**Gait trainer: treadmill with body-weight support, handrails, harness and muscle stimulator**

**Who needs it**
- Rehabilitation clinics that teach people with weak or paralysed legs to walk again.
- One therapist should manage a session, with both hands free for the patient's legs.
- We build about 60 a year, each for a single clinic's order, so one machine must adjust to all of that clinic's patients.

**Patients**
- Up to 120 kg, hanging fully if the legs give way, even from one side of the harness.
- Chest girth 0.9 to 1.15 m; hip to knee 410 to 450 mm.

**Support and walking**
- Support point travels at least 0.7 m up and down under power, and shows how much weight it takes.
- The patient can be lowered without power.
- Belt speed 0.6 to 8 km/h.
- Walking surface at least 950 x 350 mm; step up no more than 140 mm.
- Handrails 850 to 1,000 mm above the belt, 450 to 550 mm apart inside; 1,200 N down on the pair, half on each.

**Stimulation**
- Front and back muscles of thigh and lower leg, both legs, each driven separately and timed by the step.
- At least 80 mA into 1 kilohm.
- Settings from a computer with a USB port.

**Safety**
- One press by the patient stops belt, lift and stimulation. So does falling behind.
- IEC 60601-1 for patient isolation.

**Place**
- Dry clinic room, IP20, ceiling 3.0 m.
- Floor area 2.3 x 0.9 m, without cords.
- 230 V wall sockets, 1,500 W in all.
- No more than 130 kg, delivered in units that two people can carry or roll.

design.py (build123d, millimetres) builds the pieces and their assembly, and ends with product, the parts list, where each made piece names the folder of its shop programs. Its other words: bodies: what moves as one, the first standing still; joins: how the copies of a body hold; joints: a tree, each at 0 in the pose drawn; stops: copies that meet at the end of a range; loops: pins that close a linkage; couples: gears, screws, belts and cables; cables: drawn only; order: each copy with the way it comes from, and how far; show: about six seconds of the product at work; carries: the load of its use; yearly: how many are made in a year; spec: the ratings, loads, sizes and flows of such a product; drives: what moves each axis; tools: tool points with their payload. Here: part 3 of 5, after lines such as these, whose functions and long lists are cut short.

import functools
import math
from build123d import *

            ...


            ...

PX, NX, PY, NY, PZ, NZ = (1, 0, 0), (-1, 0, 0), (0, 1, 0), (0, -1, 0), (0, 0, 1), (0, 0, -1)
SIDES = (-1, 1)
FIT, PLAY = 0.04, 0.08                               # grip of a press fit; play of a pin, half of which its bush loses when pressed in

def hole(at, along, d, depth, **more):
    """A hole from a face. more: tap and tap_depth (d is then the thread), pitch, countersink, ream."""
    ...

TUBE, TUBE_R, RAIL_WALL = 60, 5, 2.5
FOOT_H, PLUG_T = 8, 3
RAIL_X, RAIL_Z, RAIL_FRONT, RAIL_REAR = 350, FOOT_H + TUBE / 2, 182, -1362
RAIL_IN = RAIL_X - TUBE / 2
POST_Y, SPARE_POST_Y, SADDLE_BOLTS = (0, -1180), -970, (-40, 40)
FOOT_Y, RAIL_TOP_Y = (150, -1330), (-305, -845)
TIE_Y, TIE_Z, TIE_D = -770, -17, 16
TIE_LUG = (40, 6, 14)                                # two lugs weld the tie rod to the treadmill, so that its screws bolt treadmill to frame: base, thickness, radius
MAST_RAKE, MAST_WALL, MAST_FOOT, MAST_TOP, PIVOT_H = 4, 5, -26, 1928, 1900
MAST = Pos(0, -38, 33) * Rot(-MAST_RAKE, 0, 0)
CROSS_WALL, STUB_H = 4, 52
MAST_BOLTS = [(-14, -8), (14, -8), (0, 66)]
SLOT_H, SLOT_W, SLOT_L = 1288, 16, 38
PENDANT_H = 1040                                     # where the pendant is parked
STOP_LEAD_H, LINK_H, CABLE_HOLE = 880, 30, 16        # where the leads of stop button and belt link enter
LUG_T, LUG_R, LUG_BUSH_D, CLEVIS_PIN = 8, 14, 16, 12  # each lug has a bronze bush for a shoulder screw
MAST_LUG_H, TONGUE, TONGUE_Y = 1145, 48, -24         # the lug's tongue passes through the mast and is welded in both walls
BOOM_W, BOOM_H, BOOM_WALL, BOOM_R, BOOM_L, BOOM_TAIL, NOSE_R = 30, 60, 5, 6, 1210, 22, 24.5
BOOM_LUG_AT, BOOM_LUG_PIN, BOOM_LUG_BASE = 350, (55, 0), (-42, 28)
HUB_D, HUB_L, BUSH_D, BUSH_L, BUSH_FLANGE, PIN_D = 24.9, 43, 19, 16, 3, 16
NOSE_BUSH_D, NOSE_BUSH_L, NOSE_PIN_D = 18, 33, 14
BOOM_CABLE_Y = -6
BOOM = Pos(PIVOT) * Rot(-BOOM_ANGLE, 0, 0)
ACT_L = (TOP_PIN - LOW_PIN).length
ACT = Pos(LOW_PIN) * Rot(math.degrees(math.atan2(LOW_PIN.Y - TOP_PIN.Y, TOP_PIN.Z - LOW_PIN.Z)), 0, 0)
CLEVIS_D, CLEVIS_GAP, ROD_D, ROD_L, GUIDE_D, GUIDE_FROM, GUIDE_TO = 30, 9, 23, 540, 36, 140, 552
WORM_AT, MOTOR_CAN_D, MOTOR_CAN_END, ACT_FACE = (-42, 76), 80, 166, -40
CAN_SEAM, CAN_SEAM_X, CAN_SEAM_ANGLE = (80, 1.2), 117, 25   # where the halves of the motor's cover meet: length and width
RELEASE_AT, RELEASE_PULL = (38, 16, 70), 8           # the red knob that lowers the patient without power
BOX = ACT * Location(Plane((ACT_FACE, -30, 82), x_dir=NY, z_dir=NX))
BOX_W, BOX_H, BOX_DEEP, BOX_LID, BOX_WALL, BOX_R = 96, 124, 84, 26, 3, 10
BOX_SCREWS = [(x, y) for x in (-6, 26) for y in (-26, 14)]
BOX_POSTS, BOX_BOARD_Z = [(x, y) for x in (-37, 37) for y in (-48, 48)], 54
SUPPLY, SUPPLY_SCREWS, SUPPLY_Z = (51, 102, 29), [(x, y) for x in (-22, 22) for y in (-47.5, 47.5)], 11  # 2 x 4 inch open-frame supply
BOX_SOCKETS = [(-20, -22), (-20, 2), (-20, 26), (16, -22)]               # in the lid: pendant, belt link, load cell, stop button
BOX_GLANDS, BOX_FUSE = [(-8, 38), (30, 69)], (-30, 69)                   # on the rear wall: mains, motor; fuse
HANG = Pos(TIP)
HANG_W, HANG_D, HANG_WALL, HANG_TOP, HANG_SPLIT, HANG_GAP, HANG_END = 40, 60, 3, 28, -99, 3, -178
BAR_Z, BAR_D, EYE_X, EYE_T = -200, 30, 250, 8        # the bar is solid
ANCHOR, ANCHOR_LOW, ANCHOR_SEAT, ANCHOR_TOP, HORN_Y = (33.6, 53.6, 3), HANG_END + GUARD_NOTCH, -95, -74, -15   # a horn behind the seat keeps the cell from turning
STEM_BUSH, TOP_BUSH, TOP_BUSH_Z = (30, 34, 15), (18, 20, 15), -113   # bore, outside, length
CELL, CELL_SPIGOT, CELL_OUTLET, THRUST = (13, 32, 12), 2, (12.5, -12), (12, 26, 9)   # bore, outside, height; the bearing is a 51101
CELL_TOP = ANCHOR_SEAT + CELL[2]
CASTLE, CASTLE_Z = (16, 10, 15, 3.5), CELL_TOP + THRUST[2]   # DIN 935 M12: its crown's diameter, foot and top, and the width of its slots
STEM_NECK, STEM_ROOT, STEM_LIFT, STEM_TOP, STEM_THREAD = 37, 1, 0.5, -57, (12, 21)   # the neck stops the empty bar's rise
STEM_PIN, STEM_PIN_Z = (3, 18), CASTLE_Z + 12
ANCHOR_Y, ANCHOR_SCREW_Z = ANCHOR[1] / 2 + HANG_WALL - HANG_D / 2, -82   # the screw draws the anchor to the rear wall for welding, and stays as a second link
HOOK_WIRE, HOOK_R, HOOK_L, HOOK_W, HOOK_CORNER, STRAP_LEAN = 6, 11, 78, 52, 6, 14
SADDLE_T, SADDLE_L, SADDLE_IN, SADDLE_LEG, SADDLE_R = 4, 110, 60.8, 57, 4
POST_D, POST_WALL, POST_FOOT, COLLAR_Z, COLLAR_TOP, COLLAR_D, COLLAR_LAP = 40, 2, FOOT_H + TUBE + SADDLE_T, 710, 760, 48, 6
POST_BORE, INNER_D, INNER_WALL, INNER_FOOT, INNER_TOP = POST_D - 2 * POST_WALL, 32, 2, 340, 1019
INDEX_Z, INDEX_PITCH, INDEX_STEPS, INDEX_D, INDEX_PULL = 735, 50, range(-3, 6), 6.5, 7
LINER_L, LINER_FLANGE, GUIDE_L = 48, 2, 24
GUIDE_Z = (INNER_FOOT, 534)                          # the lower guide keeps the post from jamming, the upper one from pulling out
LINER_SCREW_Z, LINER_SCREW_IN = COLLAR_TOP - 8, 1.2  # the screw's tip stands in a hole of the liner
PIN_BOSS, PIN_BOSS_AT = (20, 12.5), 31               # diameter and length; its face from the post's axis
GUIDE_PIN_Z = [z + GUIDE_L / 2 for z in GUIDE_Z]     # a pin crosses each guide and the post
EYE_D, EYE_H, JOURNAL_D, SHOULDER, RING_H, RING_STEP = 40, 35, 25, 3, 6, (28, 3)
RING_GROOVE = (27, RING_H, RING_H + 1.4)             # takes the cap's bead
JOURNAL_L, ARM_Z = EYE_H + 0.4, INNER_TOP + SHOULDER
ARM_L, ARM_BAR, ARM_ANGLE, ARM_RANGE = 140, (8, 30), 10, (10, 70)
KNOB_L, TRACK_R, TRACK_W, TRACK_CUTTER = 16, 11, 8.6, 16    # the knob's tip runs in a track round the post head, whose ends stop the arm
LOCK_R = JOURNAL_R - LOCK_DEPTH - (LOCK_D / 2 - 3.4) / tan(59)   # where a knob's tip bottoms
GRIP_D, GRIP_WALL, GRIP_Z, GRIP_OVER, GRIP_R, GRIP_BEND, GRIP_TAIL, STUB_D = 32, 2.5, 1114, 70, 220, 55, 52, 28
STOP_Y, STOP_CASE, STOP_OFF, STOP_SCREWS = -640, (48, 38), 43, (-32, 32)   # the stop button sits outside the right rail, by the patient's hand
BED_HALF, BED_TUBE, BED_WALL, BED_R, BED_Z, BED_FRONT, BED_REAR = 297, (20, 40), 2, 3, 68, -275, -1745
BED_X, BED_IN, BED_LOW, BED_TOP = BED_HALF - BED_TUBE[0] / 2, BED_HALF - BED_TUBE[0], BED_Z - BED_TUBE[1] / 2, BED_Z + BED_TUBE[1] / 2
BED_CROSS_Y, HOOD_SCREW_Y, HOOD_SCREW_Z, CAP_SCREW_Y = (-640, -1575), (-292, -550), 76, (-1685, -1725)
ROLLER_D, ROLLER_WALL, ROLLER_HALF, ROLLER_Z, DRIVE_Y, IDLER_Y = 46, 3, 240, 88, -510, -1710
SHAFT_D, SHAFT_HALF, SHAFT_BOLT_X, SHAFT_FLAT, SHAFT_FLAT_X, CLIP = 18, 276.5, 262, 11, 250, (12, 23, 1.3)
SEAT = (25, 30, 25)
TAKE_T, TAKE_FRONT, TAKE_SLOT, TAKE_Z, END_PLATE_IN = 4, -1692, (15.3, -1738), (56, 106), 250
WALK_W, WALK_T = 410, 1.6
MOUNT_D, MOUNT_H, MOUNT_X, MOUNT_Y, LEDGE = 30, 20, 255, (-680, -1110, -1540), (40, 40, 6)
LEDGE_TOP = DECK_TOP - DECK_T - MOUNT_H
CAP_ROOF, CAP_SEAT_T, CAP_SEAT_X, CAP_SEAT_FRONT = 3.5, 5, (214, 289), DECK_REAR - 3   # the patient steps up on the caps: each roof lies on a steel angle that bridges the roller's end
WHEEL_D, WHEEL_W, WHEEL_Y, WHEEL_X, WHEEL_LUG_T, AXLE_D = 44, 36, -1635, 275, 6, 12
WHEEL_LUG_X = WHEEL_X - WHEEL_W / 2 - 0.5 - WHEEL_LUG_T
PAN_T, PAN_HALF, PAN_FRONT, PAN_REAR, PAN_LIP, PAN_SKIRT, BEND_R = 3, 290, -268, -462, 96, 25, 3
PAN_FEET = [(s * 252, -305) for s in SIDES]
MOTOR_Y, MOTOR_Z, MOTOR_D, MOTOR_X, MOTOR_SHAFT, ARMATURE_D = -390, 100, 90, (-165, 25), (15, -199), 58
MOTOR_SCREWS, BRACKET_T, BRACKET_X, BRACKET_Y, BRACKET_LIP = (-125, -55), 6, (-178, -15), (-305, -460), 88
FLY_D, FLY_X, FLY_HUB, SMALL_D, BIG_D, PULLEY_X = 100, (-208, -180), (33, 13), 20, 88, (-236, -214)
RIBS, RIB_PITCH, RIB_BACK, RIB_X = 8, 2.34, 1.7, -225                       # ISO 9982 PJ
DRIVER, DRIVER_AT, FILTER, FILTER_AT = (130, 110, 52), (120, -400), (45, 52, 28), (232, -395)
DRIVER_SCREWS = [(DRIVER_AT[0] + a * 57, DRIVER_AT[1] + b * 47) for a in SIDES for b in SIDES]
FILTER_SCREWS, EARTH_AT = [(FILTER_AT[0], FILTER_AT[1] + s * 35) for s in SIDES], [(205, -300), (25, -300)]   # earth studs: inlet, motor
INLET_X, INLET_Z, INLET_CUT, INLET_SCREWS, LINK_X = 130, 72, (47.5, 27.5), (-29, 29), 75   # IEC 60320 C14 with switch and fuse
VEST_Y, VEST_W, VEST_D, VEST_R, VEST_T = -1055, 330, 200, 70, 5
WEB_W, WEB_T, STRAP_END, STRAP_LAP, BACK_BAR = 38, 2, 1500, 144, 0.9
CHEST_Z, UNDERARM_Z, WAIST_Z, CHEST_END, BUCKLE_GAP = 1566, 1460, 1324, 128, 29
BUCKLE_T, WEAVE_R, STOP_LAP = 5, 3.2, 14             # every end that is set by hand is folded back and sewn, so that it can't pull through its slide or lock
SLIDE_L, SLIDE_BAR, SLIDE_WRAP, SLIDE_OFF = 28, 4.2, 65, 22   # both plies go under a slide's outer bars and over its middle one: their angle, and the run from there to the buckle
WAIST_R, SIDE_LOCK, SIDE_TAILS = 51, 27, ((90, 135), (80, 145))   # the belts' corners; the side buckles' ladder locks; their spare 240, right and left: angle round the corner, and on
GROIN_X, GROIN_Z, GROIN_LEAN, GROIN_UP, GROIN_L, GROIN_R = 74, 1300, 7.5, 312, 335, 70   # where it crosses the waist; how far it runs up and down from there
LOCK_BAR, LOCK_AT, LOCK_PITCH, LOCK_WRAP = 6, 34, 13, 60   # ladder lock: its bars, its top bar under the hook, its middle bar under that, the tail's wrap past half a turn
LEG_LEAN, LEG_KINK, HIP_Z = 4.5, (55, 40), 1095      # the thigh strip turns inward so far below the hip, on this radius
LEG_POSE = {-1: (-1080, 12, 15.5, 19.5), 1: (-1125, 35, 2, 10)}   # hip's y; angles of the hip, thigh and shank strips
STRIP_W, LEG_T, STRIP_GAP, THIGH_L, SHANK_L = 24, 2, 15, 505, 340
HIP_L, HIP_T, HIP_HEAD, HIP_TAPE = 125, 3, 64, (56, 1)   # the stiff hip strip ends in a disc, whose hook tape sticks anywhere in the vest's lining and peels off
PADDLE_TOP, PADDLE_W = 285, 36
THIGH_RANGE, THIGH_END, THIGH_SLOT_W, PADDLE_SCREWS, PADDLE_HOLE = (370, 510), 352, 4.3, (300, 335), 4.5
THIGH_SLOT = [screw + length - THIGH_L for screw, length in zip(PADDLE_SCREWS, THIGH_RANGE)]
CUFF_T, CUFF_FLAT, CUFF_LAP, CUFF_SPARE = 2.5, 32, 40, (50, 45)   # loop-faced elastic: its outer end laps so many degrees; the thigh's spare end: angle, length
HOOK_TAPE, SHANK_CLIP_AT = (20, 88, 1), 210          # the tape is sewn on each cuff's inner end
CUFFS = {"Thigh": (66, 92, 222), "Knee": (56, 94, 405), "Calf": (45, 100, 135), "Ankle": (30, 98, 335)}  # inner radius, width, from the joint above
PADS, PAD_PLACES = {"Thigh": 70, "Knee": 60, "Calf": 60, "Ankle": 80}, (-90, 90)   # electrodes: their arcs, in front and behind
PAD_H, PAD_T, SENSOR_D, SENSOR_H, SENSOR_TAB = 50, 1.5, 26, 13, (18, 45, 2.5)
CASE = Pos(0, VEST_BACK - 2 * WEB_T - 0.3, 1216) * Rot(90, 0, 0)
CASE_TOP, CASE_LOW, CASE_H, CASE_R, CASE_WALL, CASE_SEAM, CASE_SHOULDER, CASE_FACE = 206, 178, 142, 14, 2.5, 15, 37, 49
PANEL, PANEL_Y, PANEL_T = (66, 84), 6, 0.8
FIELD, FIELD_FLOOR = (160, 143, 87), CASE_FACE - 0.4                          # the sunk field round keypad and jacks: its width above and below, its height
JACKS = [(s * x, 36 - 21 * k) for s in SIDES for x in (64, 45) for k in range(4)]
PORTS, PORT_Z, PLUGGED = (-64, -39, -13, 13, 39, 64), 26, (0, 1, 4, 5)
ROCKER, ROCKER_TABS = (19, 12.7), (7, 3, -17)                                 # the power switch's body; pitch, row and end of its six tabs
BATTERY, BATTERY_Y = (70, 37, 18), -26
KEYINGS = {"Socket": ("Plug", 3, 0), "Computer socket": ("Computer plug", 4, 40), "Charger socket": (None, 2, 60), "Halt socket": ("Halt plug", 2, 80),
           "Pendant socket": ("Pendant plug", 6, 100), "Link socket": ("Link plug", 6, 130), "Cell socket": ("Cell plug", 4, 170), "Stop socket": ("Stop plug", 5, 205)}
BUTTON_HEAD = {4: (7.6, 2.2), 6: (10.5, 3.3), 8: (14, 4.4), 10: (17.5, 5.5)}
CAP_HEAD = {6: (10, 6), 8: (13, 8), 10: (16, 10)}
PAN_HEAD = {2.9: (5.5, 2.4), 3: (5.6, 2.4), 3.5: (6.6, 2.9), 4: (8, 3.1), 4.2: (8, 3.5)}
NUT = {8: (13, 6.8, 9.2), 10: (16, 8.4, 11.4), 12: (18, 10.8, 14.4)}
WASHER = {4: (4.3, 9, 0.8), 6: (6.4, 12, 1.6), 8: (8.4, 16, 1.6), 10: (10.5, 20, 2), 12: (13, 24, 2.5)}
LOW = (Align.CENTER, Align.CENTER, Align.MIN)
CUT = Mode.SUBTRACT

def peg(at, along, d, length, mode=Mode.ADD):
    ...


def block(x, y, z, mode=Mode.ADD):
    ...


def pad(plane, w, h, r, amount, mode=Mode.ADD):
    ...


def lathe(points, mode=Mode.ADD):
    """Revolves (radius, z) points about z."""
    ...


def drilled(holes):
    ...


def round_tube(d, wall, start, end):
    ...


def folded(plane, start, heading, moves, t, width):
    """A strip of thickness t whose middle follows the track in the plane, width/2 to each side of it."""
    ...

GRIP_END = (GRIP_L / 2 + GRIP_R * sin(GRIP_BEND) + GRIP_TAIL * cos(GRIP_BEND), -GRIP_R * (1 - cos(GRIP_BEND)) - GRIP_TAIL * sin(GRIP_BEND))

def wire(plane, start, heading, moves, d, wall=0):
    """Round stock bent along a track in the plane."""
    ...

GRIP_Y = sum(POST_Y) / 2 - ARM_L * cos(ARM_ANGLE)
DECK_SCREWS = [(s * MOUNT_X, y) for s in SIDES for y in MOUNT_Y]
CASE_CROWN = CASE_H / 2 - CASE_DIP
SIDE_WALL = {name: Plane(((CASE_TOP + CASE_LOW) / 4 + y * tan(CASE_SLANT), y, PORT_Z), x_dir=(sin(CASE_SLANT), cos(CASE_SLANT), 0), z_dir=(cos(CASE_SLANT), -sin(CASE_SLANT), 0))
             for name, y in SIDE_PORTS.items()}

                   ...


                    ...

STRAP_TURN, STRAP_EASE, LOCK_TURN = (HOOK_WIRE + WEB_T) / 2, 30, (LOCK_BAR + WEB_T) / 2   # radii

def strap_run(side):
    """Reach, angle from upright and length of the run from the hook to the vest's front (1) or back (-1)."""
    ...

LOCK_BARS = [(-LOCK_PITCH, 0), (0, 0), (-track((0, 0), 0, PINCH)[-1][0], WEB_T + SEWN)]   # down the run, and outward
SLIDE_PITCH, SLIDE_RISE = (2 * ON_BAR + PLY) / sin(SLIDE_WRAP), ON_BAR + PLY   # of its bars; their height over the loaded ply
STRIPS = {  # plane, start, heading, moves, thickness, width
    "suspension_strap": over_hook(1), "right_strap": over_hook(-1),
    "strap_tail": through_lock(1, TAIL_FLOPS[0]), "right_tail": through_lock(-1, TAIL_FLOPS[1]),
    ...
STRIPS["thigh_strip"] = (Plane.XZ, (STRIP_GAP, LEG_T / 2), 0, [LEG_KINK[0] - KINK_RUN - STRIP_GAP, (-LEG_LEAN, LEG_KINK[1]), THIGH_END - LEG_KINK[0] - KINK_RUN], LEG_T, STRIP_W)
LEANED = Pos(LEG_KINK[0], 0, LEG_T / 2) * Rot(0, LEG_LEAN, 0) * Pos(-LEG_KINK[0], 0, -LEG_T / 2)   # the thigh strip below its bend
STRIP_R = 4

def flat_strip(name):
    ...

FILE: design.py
def make_right_belt():
    with BuildPart() as p:
        folded(*STRIPS["right_belt"])
    return p.part


def make_chest_strap():
    with BuildPart() as p:
        folded(*STRIPS["chest_strap"])
    return p.part


def make_buckle_strap():
    with BuildPart() as p:
        folded(*STRIPS["buckle_strap"])
    return p.part


def make_side_strap():
    with BuildPart() as p:
        folded(*STRIPS["side_strap"])
    return p.part


def make_loose_end():
    with BuildPart() as p:
        folded(*STRIPS["loose_end"])
    return p.part


def make_thigh_cuff():
    with BuildPart() as p:
        folded(*STRIPS["thigh_cuff"])
    return p.part


def make_knee_cuff():
    with BuildPart() as p:
        folded(*STRIPS["knee_cuff"])
    return p.part


def make_calf_cuff():
    with BuildPart() as p:
        folded(*STRIPS["calf_cuff"])
    return p.part


def make_ankle_cuff():
    with BuildPart() as p:
        folded(*STRIPS["ankle_cuff"])
    return p.part


def make_vest_band():
    with BuildPart() as p:
        folded(*STRIPS["vest_band"])
    return p.part


def make_strap_tail():
    with BuildPart() as p:
        folded(*STRIPS["strap_tail"])
    return p.part


def make_case_strap():
    with BuildPart() as p:
        folded(*STRIPS["case_strap"])
    return p.part


def make_back_band():
    with BuildPart() as p:
        flat_strip("back_band")
    return p.part


def make_hip_strip():
    with BuildPart() as p:
        flat_strip("hip_strip")
        peg((0, 0, 0), PZ, HIP_HEAD, HIP_T)
    return p.part


def make_thigh_strip():
    with BuildPart() as p:
        folded(*STRIPS["thigh_strip"])
        fillet(p.edges().filter_by(lambda e: math.isclose(e.length, LEG_T)), STRIP_R)
        with BuildSketch(Plane(LEANED * Pos(sum(THIGH_SLOT) / 2, 0, LEG_T / 2))):
            RectangleRounded(THIGH_SLOT[1] - THIGH_SLOT[0] + THIGH_SLOT_W, THIGH_SLOT_W, 0.5)
        extrude(amount=LEG_T, both=True, mode=CUT)
    return p.part


def make_knee_paddle():
    with BuildPart() as p:
        flat_strip("knee_paddle")
        drilled([hole((x - PADDLE_TOP, 0, 0), PZ, PADDLE_HOLE, LEG_T) for x in PADDLE_SCREWS])
    return p.part


def make_shank_strip():
    with BuildPart() as p:
        flat_strip("shank_strip")
    return p.part


# ================================================================ bought: fasteners (a screw's shank points to -z)
def hexagon(z, flats, height, mode=Mode.ADD):
    with BuildSketch(Plane.XY.offset(z)) as outline:
        RegularPolygon(flats / 2, 6, major_radius=False)
    extrude(outline.sketch, height, mode=mode)


def shank(d, length, top=0):
    lathe([(0, -length), (d / 2 - min(0.6, d * 0.12), -length), (d / 2, -length + min(0.6, d * 0.12)), (d / 2, top), (0, top)])


def dome(d, h, rim, crown):
    with BuildSketch(Plane.XZ) as profile:
        with BuildLine():
            Polyline((crown / 2, h), (0, h), (0, 0), (d / 2, 0), (d / 2, rim))
            RadiusArc((d / 2, rim), (crown / 2, h), -0.55 * d)
        make_face()
    revolve(profile.sketch, Axis.Z)


def cross_recess(top, d):
    for x, y in ((d * 0.45, d * 0.1), (d * 0.1, d * 0.45)):
        block((-x, x), (-y, y), (top - d * 0.4, top), CUT)


def button_screw(d, length):
    across, h = BUTTON_HEAD[d]
    with BuildPart() as p:
        shank(d, length)
        dome(across, h, 0.15 * h, 0.8 * d)
        hexagon(h, 0.62 * d, -0.6 * h, CUT)
    return p.part


def cap_screw(d, length):
    across, h = CAP_HEAD[d]
    with BuildPart() as p:
        shank(d, length)
        peg((0, 0, 0), PZ, across, h)
        hexagon(h, 0.8 * d, -0.55 * h, CUT)
    return p.part


def shoulder_screw(thread_length):  # ISO 7379
    with BuildPart() as p:
        shank(10, CLEVIS_D + thread_length)
        peg((0, 0, 0), NZ, CLEVIS_PIN, CLEVIS_D)
        peg((0, 0, 0), PZ, 18, 9)
        chamfer(p.edges().group_by(Axis.Z)[-1], 1)
        hexagon(9, 6, -5, CUT)
    return p.part


def hex_bolt(length):
    with BuildPart() as p:
        shank(12, length)
        hexagon(0, NUT[12][0], 7.5)
    return p.part


def sunk_screw(length):
    with BuildPart() as p:
        shank(6, length, -3.7)
        lathe([(0, -3.72), (3, -3.72), (6.72, 0), (0, 0)])
        hexagon(0, 4, -2.5, CUT)
    return p.part


def pan_screw(d, length, pointed=False):
    across, h = PAN_HEAD[d]
    with BuildPart() as p:
        lathe([(0, -length), (0.1 * d, -length), (d / 2, 0.8 * d - length), (d / 2, 0), (0, 0)]) if pointed else shank(d, length)
        dome(across, h, 0.45 * h, 0.6 * across)
        cross_recess(h, d)
    return p.part


def make_wood_screw():
    with BuildPart() as p:
        lathe([(0, -16), (0.15, -16), (2, -11.2), (2, -2), (4, 0), (0, 0)])
        cross_recess(0, 4)
    return p.part


def set_screw(d, length):
    with BuildPart() as p:
        shank(d, length)
        hexagon(0, d / 2, -d / 2, CUT)
    return p.part

def lock_nut(d):
    flats, h, top = NUT[d]
    with BuildPart() as p:
        hexagon(0, flats, h)
        lathe([(0, h), (0.47 * flats, h), (0.4 * flats, top), (0, top)])
        peg((0, 0, 0), PZ, d, top, CUT)
    return p.part


def plain_nut(d, flats, height):
    with BuildPart() as p:
        hexagon(0, flats, height)
        peg((0, 0, 0), PZ, d, height, CUT)
    return p.part


def ring(bore, outside, t):
    with BuildPart() as p:
        round_tube(outside, (outside - bore) / 2, 0, t)
    return p.part


def revolved(*points):
    with BuildPart() as p:
        lathe(points)
    return p.part


def make_e_clip():
    with BuildPart() as p:
        round_tube(CLIP[1], (CLIP[1] - CLIP[0]) / 2, 0, CLIP[2])
        block((0, CLIP[1]), (-5.1, 5.1), (0, CLIP[2]), CUT)
    return p.part


def tube_plug(w, h, wall, r, deep=8):  # its gripping ribs are left out
    with BuildPart() as p:
        pad(Plane.XY, w, h, r, PLUG_T)
        chamfer(p.edges().group_by(Axis.Z)[-1], 1)
        pad(Plane.XY, w - 2 * wall + 2 * FIT, h - 2 * wall + 2 * FIT, r - wall + FIT, -deep)
        pad(Plane.XY, w - 2 * wall - 4, h - 2 * wall - 4, 1, -deep, CUT)
    return p.part


def make_grip_cap():  # its gripping ribs are left out
    with BuildPart() as p:
        dome(GRIP_D, 8, 2, 12)
        round_tube(GRIP_D - 2 * GRIP_WALL + 2 * FIT, 2, -14, 0)
    return p.part


def make_cable_cap():  # a grip cap that also grips the stop button's lead
    with BuildPart() as p:
        add(make_grip_cap())
        peg((0, 0, 0), PZ, 5, 8, CUT)
    return p.part


def make_ring_cap():
    with BuildPart() as p:
        peg((0, 0, 0), PZ, INNER_D, 6)
        fillet(p.edges().group_by(Axis.Z)[-1], 2)
        bore, bead, top = RING_STEP[0] / 2 + 0.1, RING_GROOVE[0] / 2 + 0.1, RING_STEP[1] + 0.5
        lathe([(0, 0), (bore, 0), (bead, 0.7), (bead, 1.3), (bore, 1.3), (bore, top), (0, top)], CUT)
    return p.part


def knurled(z, d, h):
    with BuildSketch(Plane.XY.offset(z)) as outline:
        Circle(d / 2)
        with PolarLocations(d / 2 + 0.5, 18):
            Circle(1.2, mode=CUT)
    extrude(outline.sketch, h)


def make_clamp_knob():
    with BuildPart() as p:
        shank(8, KNOB_L)
        peg((0, 0, 0), PZ, 14, 3)
        knurled(3, 25, 7)
    return p.part


def make_index_body():
    with BuildPart() as p:
        peg((0, 0, -12), PZ, 12, 19)
        hexagon(0, 14, 4)
        peg((0, 0, -13), PZ, 6.1, 21, CUT)
        peg((0, 0, -8), PZ, 8.4, 2 + INDEX_PULL, CUT)
    return p.part


def make_index_pin():
    with BuildPart() as p:
        shank(6, 19, 7)
        peg((0, 0, -8), PZ, 8, 2)
        knurled(7, 25, 9)
        peg((0, 0, 15), PZ, 15, 1, CUT)
    return p.part


HOOK_HALF, GATE_IN = HOOK_W / 2 - HOOK_CORNER, 6
HOOK_REACH = math.hypot(HOOK_HALF, HOOK_L - HOOK_CORNER)
HOOK_LEAN = math.degrees(math.asin(HOOK_HALF / HOOK_REACH) - math.asin((HOOK_R - HOOK_CORNER) / HOOK_REACH))
HOOK_LEG = math.sqrt(HOOK_REACH ** 2 - (HOOK_R - HOOK_CORNER) ** 2)
GATE_TIP = (HOOK_R * cos(HOOK_LEAN) + GATE_IN * sin(HOOK_LEAN), HOOK_R * sin(HOOK_LEAN) - GATE_IN * cos(HOOK_LEAN))


def make_snap_hook():
    corner = (90 + HOOK_LEAN, HOOK_CORNER)
    with BuildPart() as p:
        wire(Plane.XZ, GATE_TIP, 90 + HOOK_LEAN, [GATE_IN, (180 - 2 * HOOK_LEAN, HOOK_R), HOOK_LEG, corner, 2 * HOOK_HALF, corner, 2 * GATE_IN], HOOK_WIRE)
    return p.part


def make_hook_gate():  # its rivet and spring are left out
    with BuildPart() as p:
        peg((GATE_TIP[0], 0, GATE_TIP[1]), (sin(HOOK_LEAN), 0, -cos(HOOK_LEAN)), HOOK_WIRE + 1, HOOK_LEG - 3 * GATE_IN)
    return p.part


# ================================================================ bought: drives
def clevis(pin_z, way):
    pad(Plane.XY.offset(pin_z - 13 * way), CLEVIS_D, CLEVIS_D - 4, 7, 45 * way)
    block((-CLEVIS_GAP / 2, CLEVIS_GAP / 2), (-20, 20), (pin_z - 14 * way, pin_z + 19 * way), CUT)
    peg((-20, 0, pin_z), PX, CLEVIS_PIN + 0.1, 40, CUT)


ACT_THREADS = [(BOX * Pos(x, y, 0)).position for x, y in BOX_SCREWS]
ACT_THREADS = [tuple(round(v, 3) for v in (ACT.inverse() * Pos(q)).position) for q in ACT_THREADS]


def make_actuator_housing():
    with BuildPart() as p:
        clevis(0, 1)
        lathe([(0, 24), (24, 24), (31, 31), (31, 112), (24, 122), (24, GUIDE_FROM - 3), (21, GUIDE_FROM), (0, GUIDE_FROM)])
        pad(Plane((ACT_FACE, -33, WORM_AT[1]), x_dir=PY, z_dir=PX), 106, 92, 34, 54)  # worm gear case
        with Locations(Plane((14, *WORM_AT), z_dir=PX)):  # motor
            Cylinder(MOTOR_CAN_D / 2 + 1.5, 62, align=LOW)
            Cylinder(MOTOR_CAN_D / 2, MOTOR_CAN_END - 14, align=LOW)
        fillet(p.edges().group_by(Axis.X)[-1], 12)
        seam = Plane((CAN_SEAM_X, *WORM_AT), x_dir=PX, z_dir=(0, -cos(CAN_SEAM_ANGLE), sin(CAN_SEAM_ANGLE)))
        pad(seam.offset(MOTOR_CAN_D / 2 - 0.8), *CAN_SEAM, 0.3, 1, CUT)
        peg((0, 0, GUIDE_FROM), PZ, ROD_D + 0.4 + FIT, 12)  # spigot in the guide tube
        for z in (112, 130):
            peg((-14, -27, z), PX, 11, 28)  # bosses of the case's screws
            peg((-14, -27, z), PX, 6, 2, CUT)
        peg((32, WORM_AT[0] - MOTOR_CAN_D / 2, WORM_AT[1]), NY, 7, 3.5)  # the screw that holds the motor's cover
        peg(RELEASE_AT, NX, 20, 20)
        peg(RELEASE_AT, NX, 8.2, 14, CUT)
        for at in ACT_THREADS:
            peg(at, PX, 4, 10, CUT)
    return p.part


def make_release_knob():
    with BuildPart() as p:
        peg((0, 0, 0), NZ, 8, 13)
        lathe([(0, 0), (7, 0), (7, 9), (14, 13), (14, 18), (11, 20), (0, 20)])
    return p.part


def make_guide_tube():
    with BuildPart() as p:
        with BuildSketch(Plane.XY.offset(GUIDE_FROM)):
            Circle(GUIDE_D / 2)
            with PolarLocations(GUIDE_D / 2 - 2, 4, 45):
                Circle(4.5)
            Circle(ROD_D / 2 + 0.2, mode=CUT)
        extrude(amount=GUIDE_TO - GUIDE_FROM)
        peg((0, 0, GUIDE_TO), NZ, ROD_D + 5, 10, CUT)
    return p.part


def make_rod_wiper():
    with BuildPart() as p:
        pad(Plane.XY.offset(GUIDE_TO), GUIDE_D + 2, GUIDE_D + 2, 12, 7)
        with Locations((0, 0, GUIDE_TO + 7)):
            with PolarLocations(GUIDE_D / 2 - 1.5, 4, 45):
                Cylinder(2.7, 2, align=LOW)
        peg((0, 0, GUIDE_TO), NZ, ROD_D + 5 + FIT, 10)
        peg((0, 0, GUIDE_TO - 10), PZ, ROD_D + 0.2, 20, CUT)
    return p.part


def make_actuator_rod():
    with BuildPart() as p:
        peg((0, 0, ACT_L - ROD_L), PZ, ROD_D, ROD_L - 30)
        clevis(ACT_L, -1)
    return p.part


def make_load_cell():
    bore, outside, h = CELL
    with BuildPart() as p:
        lathe([(bore / 2, -CELL_SPIGOT), (TOP_BUSH[1] / 2 - PLAY, -CELL_SPIGOT), (TOP_BUSH[1] / 2 - PLAY, 0), (outside / 2, 0), (outside / 2, h - 1),
               (THRUST[1] / 2, h - 1), (THRUST[1] / 2, h), (bore / 2, h)])
        peg((*CELL_OUTLET, 2), PZ, 5, h - 2)
        block((-outside, outside), (-outside, HORN_Y + 0.2), (0, h), CUT)  # the flat that lies at the anchor's horn
    return p.part


def make_thrust_bearing():  # its housing washer with the balls in their cage
    bore, outside, h = THRUST
    with BuildPart() as p:
        round_tube(outside, (outside - bore - 1) / 2, 0, h / 3)
        round_tube(outside - 2, 5, h / 3, 2 * h / 3)
    return p.part


def make_castle_nut():
    crown, foot, top, slot = CASTLE
    with BuildPart() as p:
        hexagon(0, NUT[12][0], foot)
        peg((0, 0, foot), PZ, crown, top - foot)
        with Locations((0, 0, foot)):
            with PolarLocations(0, 3):
                Box(slot, 2 * crown, top - foot, align=LOW, mode=CUT)
        peg((0, 0, 0), PZ, STEM_THREAD[0], top, CUT)
    return p.part


def make_motor_stator():
    a, b, r, seat, bore = *MOTOR_X, MOTOR_D / 2, BED_LOW + BRACKET_T - MOTOR_Z, MOTOR_SHAFT[0] / 2 + 0.1
    with BuildPart() as p:
        lathe([(bore, a), (r - 4, a), (r, a + 4), (r, a + 14), (r - 1, a + 14), (r - 1, b - 34), (r, b - 34), (r, b - 4), (r - 4, b), (bore, b)])
        peg((0, 0, a + 12), PZ, ARMATURE_D + 1.5, b - a - 22, CUT)
        block((seat, -r + 5), (-16, 16), (MOTOR_SCREWS[0] - 15, MOTOR_SCREWS[1] + 15))
        for z in MOTOR_SCREWS:
            peg((seat, 0, z), PX, 6, 13, CUT)
        for s in SIDES:
            peg((0, s * (r - 10), b - 18), (0, s, 0), 16, 13)  # brush caps
    return p.part


def make_motor_rotor():
    with BuildPart() as p:
        peg((0, 0, MOTOR_SHAFT[1]), PZ, MOTOR_SHAFT[0], MOTOR_X[1] + 14 - MOTOR_SHAFT[1])
        block((MOTOR_SHAFT[0] / 2 - 1, 10), (-10, 10), (MOTOR_SHAFT[1], FLY_X[1] + FLY_HUB[1]), CUT)
        peg((0, 0, MOTOR_X[0] + 20), PZ, ARMATURE_D, 128)
        peg((0, 0, MOTOR_X[1] - 28), PZ, 28, 16)  # commutator
        peg((0, 0, MOTOR_X[1] + 12), PZ, 70, 2)  # fan
        with Locations((0, 0, MOTOR_X[1] + 2)):
            with PolarLocations(24, 9):
                Box(20, 1.5, 10, align=LOW)
    return p.part


def belt_loop(y0, z0, r0, y1, z1, r1):
    """The line round two wheels, in the yz plane."""
    reach = math.hypot(y1 - y0, z1 - z0)
    aim, turn = math.degrees(math.atan2(z1 - z0, y1 - y0)), math.degrees(math.acos((r0 - r1) / reach))
    def on(y, z, r, a): return y + r * cos(aim + a), z + r * sin(aim + a)
    with BuildSketch(Plane.YZ) as loop:
        with BuildLine():
            ThreePointArc(on(y0, z0, r0, turn), on(y0, z0, r0, 180), on(y0, z0, r0, -turn))
            ThreePointArc(on(y1, z1, r1, turn), on(y1, z1, r1, 0), on(y1, z1, r1, -turn))
            for a in (turn, -turn):
                Line(on(y0, z0, r0, a), on(y1, z1, r1, a))
        make_face()
    return loop.sketch


def make_walking_belt():
    with BuildPart() as p:
        for out, mode in ((WALK_T, Mode.ADD), (0, CUT)):
            extrude(belt_loop(DRIVE_Y, ROLLER_Z, ROLLER_D / 2 + out, IDLER_Y, ROLLER_Z, ROLLER_D / 2 + out), WALK_W / 2, both=True, mode=mode)
    return p.part


def make_drive_belt():  # its ribs lie in the grooves and are left out
    with BuildPart() as p:
        for out, mode in ((RIB_BACK, Mode.ADD), (0, CUT)):
            extrude(belt_loop(MOTOR_Y, MOTOR_Z, SMALL_D / 2 + out, DRIVE_Y, ROLLER_Z, BIG_D / 2 + out), RIBS * RIB_PITCH / 2, both=True, mode=mode)
    return p.part


# ================================================================ bought: electrics
def grommet(length, width, wall):
    """Lines a hole or slot in a wall that lies under z = 0; its lip snaps in behind the wall."""
    with BuildPart() as p:
        for grow, low, high, mode in ((0, -wall, 0, Mode.ADD), (3, 0, 1.5, Mode.ADD), (1.4, -wall - 1.5, -wall, Mode.ADD), (-4, -wall - 2, 2, CUT)):
            with BuildSketch(Plane.XY.offset(low)):
                SlotOverall(length + grow, width + grow) if length > width else Circle((width + grow) / 2)
            extrude(amount=high - low, mode=mode)
        chamfer(p.faces().sort_by(Axis.Z)[0].outer_wire().edges(), 1)
    return p.part


def make_heat_sink():
    w, d, h = DRIVER
    with BuildPart() as p:
        block((-w / 2, w / 2), (-d / 2, d / 2), (0, 3))
        block((-48, 48), (-d / 2 + 14, -d / 2 + 18), (3, h))
        for z in range(9, h, 7):
            block((-48, 48), (-d / 2, -d / 2 + 14), (z - 0.5, z + 1))
        drilled([hole((x - DRIVER_AT[0], y - DRIVER_AT[1], 3), NZ, 3.4, 3) for x, y in DRIVER_SCREWS])
    return p.part


DRIVER_TERMINALS = {"mains": (40, 30), "motor": (-40, 10), "link": (-20, 44), "pickup": (-40, -20)}


def make_speed_controller():
    with BuildPart() as p:
        block((-49, 49), (-37, 52), (9, 10.6))
        for x in (-42, 42):
            for y in (-30, 46):
                peg((x, y, 3), PZ, 6, 6)
        for x in (-8, 20):
            peg((x, -8, 10.6), PZ, 25, 36)  # link capacitors
        for x in (-26, 0, 26):
            block((x - 8, x + 8), (-37, -32), (10.6, 34))  # bridge, transistor and diode, on the heat sink
        block((2, 28), (16, 38), (10.6, 28))  # stop relay
        for x, y in DRIVER_TERMINALS.values():
            block((x - 6, x + 6), (y - 6, y + 6), (10.6, 22))
    return p.part


def make_mains_filter():
    with BuildPart() as p:
        pad(Plane.XY, *FILTER[:2], 4, FILTER[2])
        pad(Plane.XY, 16, 82, 6, 1)
        drilled([hole((0, y - FILTER_AT[1], 1), NZ, 3.4, 1) for _, y in FILTER_SCREWS])
        add(make_filter_terminals(), mode=CUT)
    return p.part


def make_filter_terminals():
    with BuildPart(mode=Mode.PRIVATE) as p:
        block((-18, 18), (-FILTER[1] / 2 - 4, FILTER[1] / 2 + 4), (12, 24))
    return p.part


def make_mains_inlet():
    with BuildPart() as p:
        pad(Plane.XY, 68, 31, 4, 2.5)
        pad(Plane.XY, INLET_CUT[0] - 0.5, INLET_CUT[1] - 0.5, 2, -28)
        pad(Plane((-9, 0, 2.5)), 24, 16.5, 3, -17, CUT)
        pad(Plane((15, 0, 2.5)), 11, 19, 1, 4)  # rocker
        drilled([hole((x, 0, 2.5), NZ, 3.4, 2.5) for x in INLET_SCREWS])
    return p.part


def make_mains_plug():
    with BuildPart() as p:
        pad(Plane.XY, 24 + 2 * FIT, 16.5 + 2 * FIT, 3 + FIT, -16)
        pad(Plane.XY, 27, 20, 5, 32)
        lathe([(0, 32), (7, 32), (4.5, 52), (0, 52)])
    return p.part


def make_speed_pickup():
    with BuildPart() as p:
        block((-6, 6), (-6, 28), (0, 3))
        block((-6, 6), (14, 28), (3, 20))
        peg((0, 0, 0), PZ, 4.3, 3, CUT)
    return p.part


def make_earth_lug():
    with BuildPart() as p:
        peg((0, 0, 0), PZ, 9, 0.8)
        block((-14, -3), (-2, 2), (0, 0.8))
        peg((-15, 0, 2), PX, 4, 7)
        peg((0, 0, 0), PZ, 4.3, 1, CUT)
    return p.part


def make_power_supply():
    with BuildPart() as p:
        pad(Plane.XY, *SUPPLY[:2], 1, 1.6)
        block((-24, 24), (-18, 18), (1.6, SUPPLY[2] - 3))
        peg((-22, -29, 11), PX, 18, 44)
        block((-22, 22), (22, 38), (1.6, 18))
        for s in SIDES:
            block((-10, 10), (s * 42, s * 50), (1.6, 12))
        block((-20, 20), (-33, -25), (1.6, 4))
        drilled([hole((x, y, 1.6), NZ, 3.2, 1.6) for x, y in SUPPLY_SCREWS])
    return p.part


def make_stop_case():
    w, h = STOP_CASE
    with BuildPart() as p:
        pad(Plane.XY, w, w, 7, h)
        pad(Plane((-w / 2, 0, h / 2), x_dir=PY, z_dir=NX), 78, 22, 6, 8)  # saddle
        peg((-STOP_OFF, -50, h / 2), PY, GRIP_D, 100, CUT)
        peg((-w / 2, 0, h / 2), NX, 11.5, 8)  # cable entry
        peg((0, 0, h), NZ, 18.3, 14, CUT)
        drilled([hole((-w / 2, y, h / 2), NX, 4.5, 8) for y in STOP_SCREWS])
    return p.part


def make_key_seat():
    with BuildPart() as p:
        peg((0, 0, 0), NZ, 26, 1)
    return p.part


def make_safety_key():
    with BuildPart() as p:
        lathe([(0, 0), (12, 0), (12, 7), (5, 11), (3, 22), (0, 22)])
    return p.part


def make_stop_button():
    with BuildPart() as p:
        dome(40, 11, 4, 12)
        peg((0, 0, 0), NZ, 18, 14)
    return p.part


def make_pendant():
    with BuildPart() as p:
        pad(Plane.XY, 46, 150, 16, 20)
        fillet(p.edges().group_by(Axis.Z)[-1], 5)
        pad(Plane((0, 46, 20)), 32, 24, 2, -0.5, CUT)  # display: weight relief in kg, belt speed in km/h
        with Locations((0, -14, 20)):
            with GridLocations(19, 26, 2, 3):  # up, down; faster, slower; start, stop
                Cylinder(6.5, 1.2, align=LOW)
        peg((0, -74, 10), NY, 10, 16)
    return p.part


def keys(angle, width, radius, z, depth, mode):
    """A connector's two keys, or their ways."""
    with BuildSketch(Plane.XY.offset(z)) as outline:
        for a in {0, angle}:
            Rectangle(radius, width, rotation=a, align=(Align.MIN, Align.CENTER))
    extrude(outline.sketch, -depth, mode=mode)


def socket(name):
    with BuildPart() as p:
        lathe([(0, -12), (4, -12), (4, -9), (5, -9), (5, 0), (6.5, 0), (6.5, 2), (3.5, 2), (3.5, -6), (0, -6)])
        keys(KEYINGS[name][2], 1.2, 4.2, 2, 8, CUT)
    return p.part


def plug(name):
    with BuildPart() as p:
        lathe([(0, -7.5), (3.5 + FIT, -7.5), (3.5 + FIT, 0), (5.5, 0), (5.5, 20), (4, 22), (3, 32), (0, 32)])
        keys(KEYINGS[name][2], 1, 4.1, 0, 7.5, Mode.ADD)
    return p.part


def make_power_switch():
    w, h = ROCKER
    with BuildPart() as p:
        block((-w / 2, w / 2), (-h / 2, h / 2), (-11, 0))
        with BuildSketch(Plane.XY.offset(-11)):
            with GridLocations(ROCKER_TABS[0], 2 * ROCKER_TABS[1], 3, 2):
                Rectangle(0.8, 2.8)
        extrude(amount=ROCKER_TABS[2] + 11)
        block((-10.5, 10.5), (-7.5, 7.5), (0, 2))
        with BuildSketch(Plane.XZ):
            Polygon((-8.3, 2), (8.3, 2), (8.3, 5.1), (0, 3.1), (-8.3, 3.1), align=None)  # rocker
            for s in SIDES:
                Polygon(*[(s * (w / 2 + x), z) for x, z in ((0, -CASE_WALL), (0, -9), (0.7, -CASE_WALL))][::s], align=None)  # snap wings
        extrude(amount=5, both=True)
    return p.part


def make_keypad():
    with BuildPart() as p:
        pad(Plane.XY, *PANEL, 3, PANEL_T)
        for x in (-17, 0, 17):
            peg((x, 28, PANEL_T), PZ, 5, 0.8)  # lamps
        for s in SIDES:
            pad(Plane((s * 17, -32, PANEL_T)), 12, 12, 2, 0.8)  # keys
    return p.part


def make_battery():
    with BuildPart() as p:
        pad(Plane((-BATTERY[0] / 2, 0, BATTERY[2] / 2), x_dir=PY, z_dir=PX), BATTERY[1], BATTERY[2], 8, BATTERY[0])
    return p.part


def electrode(name):
    r, arc = CUFFS[name][0], PADS[name]
    with BuildPart() as p:
        with BuildSketch(Plane.XZ, mode=Mode.PRIVATE) as section:
            with Locations((r - PAD_T / 2, 0)):
                Rectangle(PAD_T, PAD_H)
        revolve(section.sketch.rotate(Axis.Z, -arc / 2), Axis.Z, arc)
    return p.part


def make_sensor_case():
    w, length, t = SENSOR_TAB
    with BuildPart() as p:
        block((-length, -13), (-w / 2, w / 2), (0, t))
        block((-21, -13), (-w / 2, w / 2), (0, 9))
        block((-14, 0), (-w / 2, w / 2), (t + 0.4, 9))
        peg((0, 0, t + 0.4), PZ, SENSOR_D, SENSOR_H)
        peg((0, 0, t), PZ, 6.1, 8, CUT)
    return p.part


def make_sensor_arm():
    w, length, t = SENSOR_TAB
    with BuildPart() as p:
        block((0, length), (-w / 2, w / 2), (0, t))
        peg((0, 0, 0), PZ, w + 4, t)
        peg((0, 0, 0), PZ, 6, 10)
    return p.part


def back_bar(x):
    """The webbing is threaded between this bar and the body."""
    block((x - 2, x + 2), (-WEB_W / 2 - 4, WEB_W / 2 + 4), (-WEB_T - BACK_BAR, 0))
    block((x - 2, x + 2), (-WEB_W / 2 - 0.5, WEB_W / 2 + 0.5), (-WEB_T, 0), CUT)


def make_buckle():
    with BuildPart() as p:
        pad(Plane.XY, 72, WEB_W + 8, 5, BUCKLE_T)
        pad(Plane((2, 0, BUCKLE_T)), 40, WEB_W + 8, 5, 6)
        for s in SIDES:
            block((s * (BUCKLE_GAP - 5), s * (BUCKLE_GAP + 1)), (-WEB_W / 2 - 0.5, WEB_W / 2 + 0.5), (0, BUCKLE_T), CUT)
            peg((4, s * (WEB_W / 2 + 9), 0), PZ, 24, 11, CUT)
            back_bar(s * 32)
        block((-12, -11), (-30, 30), (8, 11), CUT)
    return p.part


def make_side_buckle():  # its front end is a ladder lock
    bars = [(SIDE_LOCK + x, LOCK_BAR / 2 + z) for x, z in LOCK_BARS[1:]]
    with BuildPart() as p:
        add(make_buckle())
        block((SIDE_LOCK - LOCK_BAR, 40), (-30, 30), (-5, 0), CUT)
        pad(Plane((SIDE_LOCK + 2, 0, 0)), 24, WEB_W + 8, 3, 9)
        block((SIDE_LOCK - LOCK_BAR, 45), (-WEB_W / 2 - 0.5, WEB_W / 2 + 0.5), (0, 11), CUT)
        for x, z in bars:
            peg((x, -WEB_W / 2 - 1, z), PY, LOCK_BAR, WEB_W + 2)
    return p.part


def make_ladder_lock():
    with BuildPart() as p:
        with BuildSketch(Plane.XZ) as cheek:
            for a, b in zip(LOCK_BARS, LOCK_BARS[1:]):
                SlotCenterPoint((Vector(a) + Vector(b)) / 2, b, LOCK_BAR + 2)
        extrude(cheek.sketch, WEB_W / 2 + 5, both=True)
        block((-30, 30), (-WEB_W / 2 - 1, WEB_W / 2 + 1), (-10, 10), CUT)
        for x, z in LOCK_BARS:
            peg((x, -WEB_W / 2 - 1, z), PY, LOCK_BAR, WEB_W + 2)
    return p.part


def make_hook_tape():
    with BuildPart() as p:
        Box(*HOOK_TAPE, align=LOW)
    return p.part


def make_shank_clip():
    with BuildPart() as p:
        pad(Plane.XY, 24, 16, 2, 8)
        peg((-12, 0, 5), PX, 3, 24, CUT)
        block((-12, 12), (-1, 1), (5, 8), CUT)
    return p.part


def make_adjuster():
    with BuildPart() as p:
        pad(Plane.XY.offset(-SLIDE_BAR / 2), SLIDE_L, WEB_W + 8, 4, SLIDE_BAR)
        block((-SLIDE_PITCH, SLIDE_PITCH), (-WEB_W / 2 - 0.5, WEB_W / 2 + 0.5), (-SLIDE_BAR, SLIDE_BAR), CUT)
        for x in (-SLIDE_PITCH, 0, SLIDE_PITCH):
            peg((x, -WEB_W / 2 - 0.5, 0), PY, SLIDE_BAR, WEB_W + 1)
    return p.part


def make_paddle_screw():  # its square neck stands in the thigh strip's slot
    with BuildPart() as p:
        shank(4, 10)
        block((-2, 2), (-2, 2), (0.2 - LEG_T, 0))
        dome(12, 1.5, 0.5, 6)
    return p.part


def make_thumb_nut():
    with BuildPart() as p:
        knurled(0, 15, 5)
        peg((0, 0, 0), PZ, 4, 5, CUT)
    return p.part


# ================================================================ where each copy lies
WORLD = Location()


def on(place, point, way, x=None):
    return place * Location(Plane(point, x_dir=x, z_dir=way))


def out(places, distance):
    return [place * Pos(0, 0, distance) for place in places]


def both(place, x, y, z):
    """A pair that faces left and right."""
    return [on(place, (s * x, y, z), (s, 0, 0), PZ) for s in SIDES]


def upright(spots, z, way=PZ):
    return [on(WORLD, (x, y, z), way) for x, y in spots]


def turned_for(s): return Rot(0, 0, 90 - 90 * s)


POSTS = [(s, y) for s in SIDES for y in POST_Y]      # left front, left rear, right front, right rear
POST_AT = [Pos(s * RAIL_X, y, 0) for s, y in POSTS]
COLLAR_AT = [place * Rot(0, 0, 180 * (y == POST_Y[0])) for place, (_, y) in zip(POST_AT, POSTS)]
ARM_AT = [Pos(s * RAIL_X, y, ARM_Z) * Rot(0, 0, -90 - s * ARM_ANGLE) for s, y in POSTS]
EYE_AT = [arm * Pos(x, 0, 0) * turned_for(s) for arm, (s, _) in zip(ARM_AT, POSTS) for x in (0, ARM_L)]
STUB_AT = [on(WORLD, (arm * Pos(ARM_L, 0, EYE_H)).position, NZ, PY) for arm in ARM_AT]
RING_AT = out(POST_AT, ARM_Z + JOURNAL_L) + out(STUB_AT, JOURNAL_L)
GRIP_AT = [Pos(STUB_AT[k].position.X, GRIP_Y, GRIP_Z) for k in (0, 2)]
INDEX_AT = [on(place, (0, -PIN_BOSS_AT, INDEX_Z), NY) for place in COLLAR_AT]
SADDLE_FACE = SADDLE_IN / 2 + SADDLE_T
MAST_REAR = [on(MAST, (x, -1.5 * TUBE, z), NY, PX) for x, z in MAST_BOLTS]
MAST_FORE = [on(MAST, (x, TUBE / 2, z), PY, PZ) for x, z in MAST_BOLTS]
ROLLERS = [on(WORLD, (0, y, ROLLER_Z), PX, x) for y, x in ((DRIVE_Y, PZ), (IDLER_Y, NY))]
def roller_ends(x): return [place for y in (DRIVE_Y, IDLER_Y) for place in both(WORLD, x, y, ROLLER_Z)]
MOTOR = on(WORLD, (0, MOTOR_Y, MOTOR_Z), PX, PZ)
INLET = on(WORLD, (INLET_X, PAN_FRONT, INLET_Z), PY, NX)
STOP = Pos(GRIP_AT[1].position.X + STOP_OFF, STOP_Y, GRIP_Z - STOP_CASE[1] / 2)
KEY = on(STOP, (0, 0, -1), NZ)
GRIP_ENDS = [on(rail, (0, k * GRIP_END[0], GRIP_END[1]), (0, k * cos(GRIP_BEND), -sin(GRIP_BEND))) for rail in GRIP_AT for k in (1, -1)]
PENDANT = on(MAST, (TUBE / 2, 0, PENDANT_H), PX, PY)
BRACKET_TOP, LID_TOP = BED_LOW + BRACKET_T, BOX_DEEP + BOX_LID
TAKE_UP = [on(WORLD, (s * SHAFT_BOLT_X, BED_REAR - TAKE_T, ROLLER_Z), NY) for s in SIDES]
GLANDS = [on(BOX, (BOX_W / 2, y, z), PX, PZ) for y, z in BOX_GLANDS + [BOX_FUSE]]
SIDE_AT = {name: CASE * Location(wall) for name, wall in SIDE_WALL.items()}
LID_AT = [BOX * Pos(x, y, LID_TOP) for x, y in BOX_SOCKETS]
CASE_SOCKETS = {"Socket": [on(CASE, (x, -CASE_H / 2, PORT_Z), NY, PZ) for x in PORTS], "Computer socket": [on(CASE, (0, CASE_CROWN, PORT_Z), PY, PZ)],
                "Charger socket": [SIDE_AT["charger"] * Rot(0, 0, 90)], "Halt socket": [SIDE_AT["halt"] * Rot(0, 0, 90)]}
SOCKETS = {**CASE_SOCKETS, "Pendant socket": LID_AT[:1], "Link socket": [LID_AT[1], on(WORLD, (LINK_X, PAN_FRONT, INLET_Z), PY, PZ)], "Cell socket": LID_AT[2:3], "Stop socket": LID_AT[3:]}
SOCKET_WALLS = [(place, CASE_WALL) for places in CASE_SOCKETS.values() for place in places] + [(place, BOX_WALL) for place in LID_AT] + [(SOCKETS["Link socket"][1], PAN_T)]
IN_USE = {name: PLUGGED if name == "Socket" else range(len(places)) for name, places in SOCKETS.items() if KEYINGS[name][0]}
JACK_AT = [CASE * Pos(x, y, FIELD_FLOOR) for x, y in JACKS]
GREEN, RED = [k for k, q in enumerate(JACKS) if abs(q[0]) == abs(JACKS[0][0])], [k for k, q in enumerate(JACKS) if abs(q[0]) != abs(JACKS[0][0])]
VEST = Pos(0, VEST_Y, 0)


def lock_place(s):
    """At the middle bar: x runs down the strap, z outward."""
    angle = strap_run(-s)[1]
    normal, down = Vector(0, cos(angle), sin(angle)), Vector(0, sin(angle), -cos(angle))
    return on(strap_place(s), normal * (STRAP_TURN + LOCK_TURN) + down * (LOCK_AT + LOCK_PITCH), normal, down)


def limbs(s):
    """Hip strip, thigh strip above and below its bend, knee paddle and shank: x runs down the limb from the joint above, z outward."""
    y, hip, thigh, shin = LEG_POSE[s]
    at = (s * (VEST_W / 2 - VEST_T - HIP_TAPE[1] - LEG_T), y, HIP_Z)
    hip_strip, top = [on(WORLD, at, (s, 0, 0), (0, -sin(a), -cos(a))) for a in (hip, thigh)]
    paddle = top * LEANED * Pos(0, 0, LEG_T)
    return hip_strip, top, top * LEANED, paddle, paddle * Pos(THIGH_L, 0, 0) * Rot(0, 0, s * (thigh - shin))


GROINS = [VEST * Pos(s * GROIN_X, 0, GROIN_Z) * Rot(0, s * GROIN_LEAN, 0) for s in SIDES]
FLIP = Rot(0, 180, 0)
HIPS, THIGH_TOPS, THIGHS, PADDLES, SHANKS = zip(*[limbs(s) for s in SIDES])
CUFF_AT = {name: [on(limb, (drop, 0, LEG_T - r), NX, PZ) for limb in {"Thigh": THIGHS, "Knee": PADDLES, "Calf": SHANKS, "Ankle": SHANKS}[name]]
           for name, (r, _, drop) in CUFFS.items()}
WRAP_AT = {name: [left, right * Rot(180, 0, 0)] for name, (left, right) in CUFF_AT.items()}   # both laps point forward
PAD_AT = {name: [place * Pos(0, math.copysign(CUFF_FLAT / 2, a), 0) * Rot(0, 0, a) for place in places for a in PAD_PLACES] for name, places in CUFF_AT.items()}

AT = {
    "Floor rail": [Pos(s * RAIL_X, 0, RAIL_Z) for s in SIDES],
    "Cross member": [MAST * Pos(0, -TUBE, 0)],
    "Mast stub": [MAST * Pos(0, -TUBE, TUBE / 2)],
    "Rail plug": [on(WORLD, (s * RAIL_X, y, RAIL_Z), way, PX) for s in SIDES for y, way in ((RAIL_FRONT, PY), (RAIL_REAR, NY))],
    "Stub plug": [MAST * Pos(0, -TUBE, TUBE / 2 + STUB_H)],
    "Rivet nut": upright([(s * RAIL_X, y) for s in SIDES for y in FOOT_Y], FOOT_H, NZ),
    "Levelling foot": upright([(s * RAIL_X, y) for s in SIDES for y in FOOT_Y], FOOT_H - 1.5, NZ),
    "Tie rod": [Pos(0, TIE_Y, RAIL_Z + TIE_Z)],

    "Tie lug": [on(WORLD, (s * BED_X - TIE_LUG[1] / 2, TIE_Y, RAIL_Z + TIE_Z), PX, PY) for s in SIDES],
    "Tie sleeve": both(WORLD, RAIL_IN, TIE_Y, RAIL_Z + TIE_Z),
    "Mast sleeve": out(MAST_REAR + MAST_FORE, -TUBE),
    "Tie screw": both(WORLD, RAIL_X + TUBE / 2, TIE_Y, RAIL_Z + TIE_Z),
    "Mast": [MAST],
    "Mast head": [MAST],
    "Mast lug": [on(MAST, (LUG_T / 2, -TUBE / 2, MAST_LUG_H), NX, NY)],
    "Mast washer": MAST_REAR + MAST_FORE,
    "Mast bolt": out(MAST_REAR, WASHER[12][2]),
    "Mast nut": out(MAST_FORE, WASHER[12][2]),
    "Stop case": [STOP],
    "Stop button": out([STOP], STOP_CASE[1] + 4),
    "Safety key": [KEY],
    "Stop screw": [on(STOP, (-STOP_CASE[0] / 2, y, STOP_CASE[1] / 2), PX) for y in STOP_SCREWS],
    "Pendant": [PENDANT],
    "Grommet": [on(MAST, (TUBE / 2, 0, z), PX) for z in (LINK_H, STOP_LEAD_H)],
    "Boom grommet": [on(BOOM, (0, BOOM_CABLE_Y, -BOOM_H / 2), NZ)],
    "Slot grommet": [on(MAST, (0, -TUBE / 2, SLOT_H), NY, PZ)],

    "Boom": [BOOM],
    "Boom nose": [BOOM * Pos(0, -BOOM_L, 0)],
    "Boom lug": [on(BOOM, (-LUG_T / 2, -BOOM_LUG_AT, -BOOM_H / 2), PX, NZ)],
    "Boom hub": [on(BOOM, (-HUB_L / 2, 0, 0), PX)],
    "Boom bush": [on(BOOM, (s * (HUB_L / 2 + BUSH_FLANGE), 0, 0), (-s, 0, 0)) for s in SIDES],
    "Boom pin": [on(MAST, (-TUBE / 2, 0, PIVOT_H), PX)],
    "Pivot washer": both(MAST, TUBE / 2, 0, PIVOT_H),
    "Pivot screw": both(MAST, TUBE / 2 + WASHER[10][2], 0, PIVOT_H),
    "Nose bush": [on(HANG, (-NOSE_BUSH_L / 2, 0, 0), PX)],
    "Actuator": [ACT],
    "Release knob": [on(ACT, RELEASE_AT, PX)],
    "Lug bush": [on(ACT, (-LUG_T / 2, 0, z), PX) for z in (0, ACT_L)],
    "Clevis bolt": [on(ACT, (-CLEVIS_D / 2, 0, 0), NX)],
    "Rod bolt": [on(ACT, (-CLEVIS_D / 2, 0, ACT_L), NX)],
    "Clevis nut": [on(ACT, (CLEVIS_D / 2, 0, z), PX, PY) for z in (0, ACT_L)],
    "Control box": [BOX],
    "Box screw": [BOX * Pos(x, y, BOX_WALL) for x, y in BOX_SCREWS],
    "Power supply": out([BOX], SUPPLY_Z),
    "Supply screw": [BOX * Pos(x, y, SUPPLY_Z + 1.6) for x, y in SUPPLY_SCREWS],
    "Hoist board": out([BOX], BOX_BOARD_Z),
    "Lid screw": [BOX * Pos(x, y, BOX_BOARD_Z + 4.6) for x, y in BOX_POSTS],
    "Cable gland": GLANDS[:2],
    "Fuse holder": GLANDS[2:],
    "Gland nut": [on(place, (0, 0, -BOX_WALL), NZ, PY) for place in GLANDS],
    **SOCKETS,
    "Socket nut": [on(place, (0, 0, -wall), NZ, PX) for place, wall in SOCKET_WALLS],
    **{KEYINGS[name][0]: out([SOCKETS[name][k] for k in used], 2) for name, used in IN_USE.items()},

    "Hanger fork": [HANG],
    "Nose pin": [on(HANG, (-HANG_W / 2, 0, 0), PX)],
    "Nose washer": both(HANG, HANG_W / 2, 0, 0),
    "Nose screw": both(HANG, HANG_W / 2 + 1.6, 0, 0),
    "Anchor screw": [on(HANG, (0, -HANG_D / 2, ANCHOR_SCREW_Z), NY)],
    "Stem bush": out([HANG], ANCHOR_LOW + STEM_ROOT),
    "Top bush": out([HANG], TOP_BUSH_Z),
    "Load cell": out([HANG], ANCHOR_SEAT),
    "Thrust bearing": out([HANG], CELL_TOP),
    "Thrust race": out([HANG], CASTLE_Z - THRUST[2] / 3),
    "Castle nut": out([HANG], CASTLE_Z),
    "Stem pin": [on(HANG, (0, -STEM_PIN[1] / 2, STEM_PIN_Z), PY)],
    "Spreader arm": both(HANG, 0, 0, BAR_Z),
    "Spreader eye": [on(HANG, (s * (EYE_X - EYE_T / 2), 0, BAR_Z), (s, 0, 0), (0, s, 0)) for s in SIDES],
    "Eye washer": both(HANG, EYE_X + EYE_T / 2, 0, BAR_Z),
    "Eye screw": both(HANG, EYE_X + EYE_T / 2 + WASHER[10][2], 0, BAR_Z),
    "Snap hook": [hook_place(s) * turned_for(-s) for s in SIDES],

    "Saddle": out(POST_AT, FOOT_H + TUBE),
    "Saddle screw": [on(WORLD, (s * (RAIL_X + SADDLE_FACE), y + b, RAIL_Z), (s, 0, 0)) for s, y in POSTS for b in SADDLE_BOLTS],
    "Saddle nut": [on(WORLD, (s * (RAIL_X - SADDLE_FACE), y + b, RAIL_Z), (-s, 0, 0)) for s, y in POSTS for b in SADDLE_BOLTS],
    "Outer post": POST_AT,
    "Collar": out(COLLAR_AT, COLLAR_Z),
    "Liner": out(COLLAR_AT, COLLAR_TOP - LINER_L),
    "Liner screw": [on(place, (LINER_SCREW_IN - COLLAR_D / 2, 0, LINER_SCREW_Z), NX) for place in COLLAR_AT],
    "Pin boss": INDEX_AT,
    "Index body": INDEX_AT,
    "Index pin": INDEX_AT,
    "Inner post": POST_AT,
    "Post guide": [place * Pos(0, 0, z) for z in GUIDE_Z[::-1] for place in POST_AT],
    "Guide pin": [on(place, (-17.5, 0, z), PX) for z in GUIDE_PIN_Z[::-1] for place in POST_AT],
    "Post head": [place * Pos(0, 0, INNER_TOP) * turned_for(s) * Rot(0, 0, -s * sum(ARM_RANGE) / 2) for place, (s, _) in zip(POST_AT, POSTS)],
    "Arm eye": EYE_AT,
    "Arm bar": [arm * Pos(ARM_L / 2, 0, EYE_H / 2) for arm in ARM_AT],
    "Clamp knob": [on(eye, (0, r + KNOB_L, EYE_H / 2), PY) for eye, r in zip(EYE_AT, (TRACK_R, LOCK_R) * len(POSTS))],
    "End ring": RING_AT,
    "Ring screw": out(RING_AT, 4),
    "Ring cap": out(RING_AT, RING_H),
    "Left stub": STUB_AT[:2],
    "Right stub": STUB_AT[2:],
    "Handrail": GRIP_AT[:1],
    "Stop rail": GRIP_AT[1:],
    "Grip cap": GRIP_ENDS[:2] + GRIP_ENDS[3:],
    "Cable cap": GRIP_ENDS[2:3],

    "Side tube": [Pos(s * BED_X, 0, BED_Z) for s in SIDES],
    "Cross tube": [Pos(0, y, BED_LOW - BED_TUBE[0] / 2) for y in BED_CROSS_Y],
    "Cross plug": [on(WORLD, (s * (BED_HALF - PLUG_T), y, BED_LOW - BED_TUBE[0] / 2), (s, 0, 0), PY) for y in BED_CROSS_Y for s in SIDES],
    "Motor pan": [WORLD],
    "Shaft seat": [Pos(s * (BED_IN - SEAT[0] / 2), DRIVE_Y, ROLLER_Z - SHAFT_FLAT / 2 - SEAT[2] / 2) * turned_for(s) for s in SIDES],
    "Take-up guide": [on(WORLD, (x, 0, 0), PX, PY) for x in (-BED_IN, BED_IN - TAKE_T)],
    "Take-up plate": [on(WORLD, (0, BED_REAR - TAKE_T, 0), PY, NX), on(WORLD, (0, BED_REAR, 0), NY, PX)],
    "Cap seat": [Pos(0, (CAP_SEAT_FRONT + BED_REAR) / 2, 0) * turned_for(s) for s in SIDES],
    "Ledge": [Pos(x, y, LEDGE_TOP - LEDGE[2]) * turned_for(math.copysign(1, x)) for x, y in DECK_SCREWS],
    "Wheel lug": [on(WORLD, (x, 0, 0), PX, PY) for x in (-WHEEL_LUG_X - WHEEL_LUG_T, WHEEL_LUG_X)],
    "Wheel axle": both(WORLD, WHEEL_LUG_X + WHEEL_LUG_T, WHEEL_Y, WHEEL_D / 2),
    "Wheel": both(WORLD, WHEEL_X - WHEEL_W / 2, WHEEL_Y, WHEEL_D / 2),
    "Wheel washer": both(WORLD, WHEEL_X + WHEEL_W / 2 + 0.5, WHEEL_Y, WHEEL_D / 2),
    "Wheel screw": both(WORLD, WHEEL_X + WHEEL_W / 2 + 0.5 + WASHER[8][2], WHEEL_Y, WHEEL_D / 2),
    "Wheel nut": [on(WORLD, (s * WHEEL_LUG_X, WHEEL_Y, WHEEL_D / 2), (-s, 0, 0)) for s in SIDES],
    "Front foot": upright(PAN_FEET, BED_LOW - PAN_T, NZ),
    "Foot nut": upright(PAN_FEET, BED_LOW),
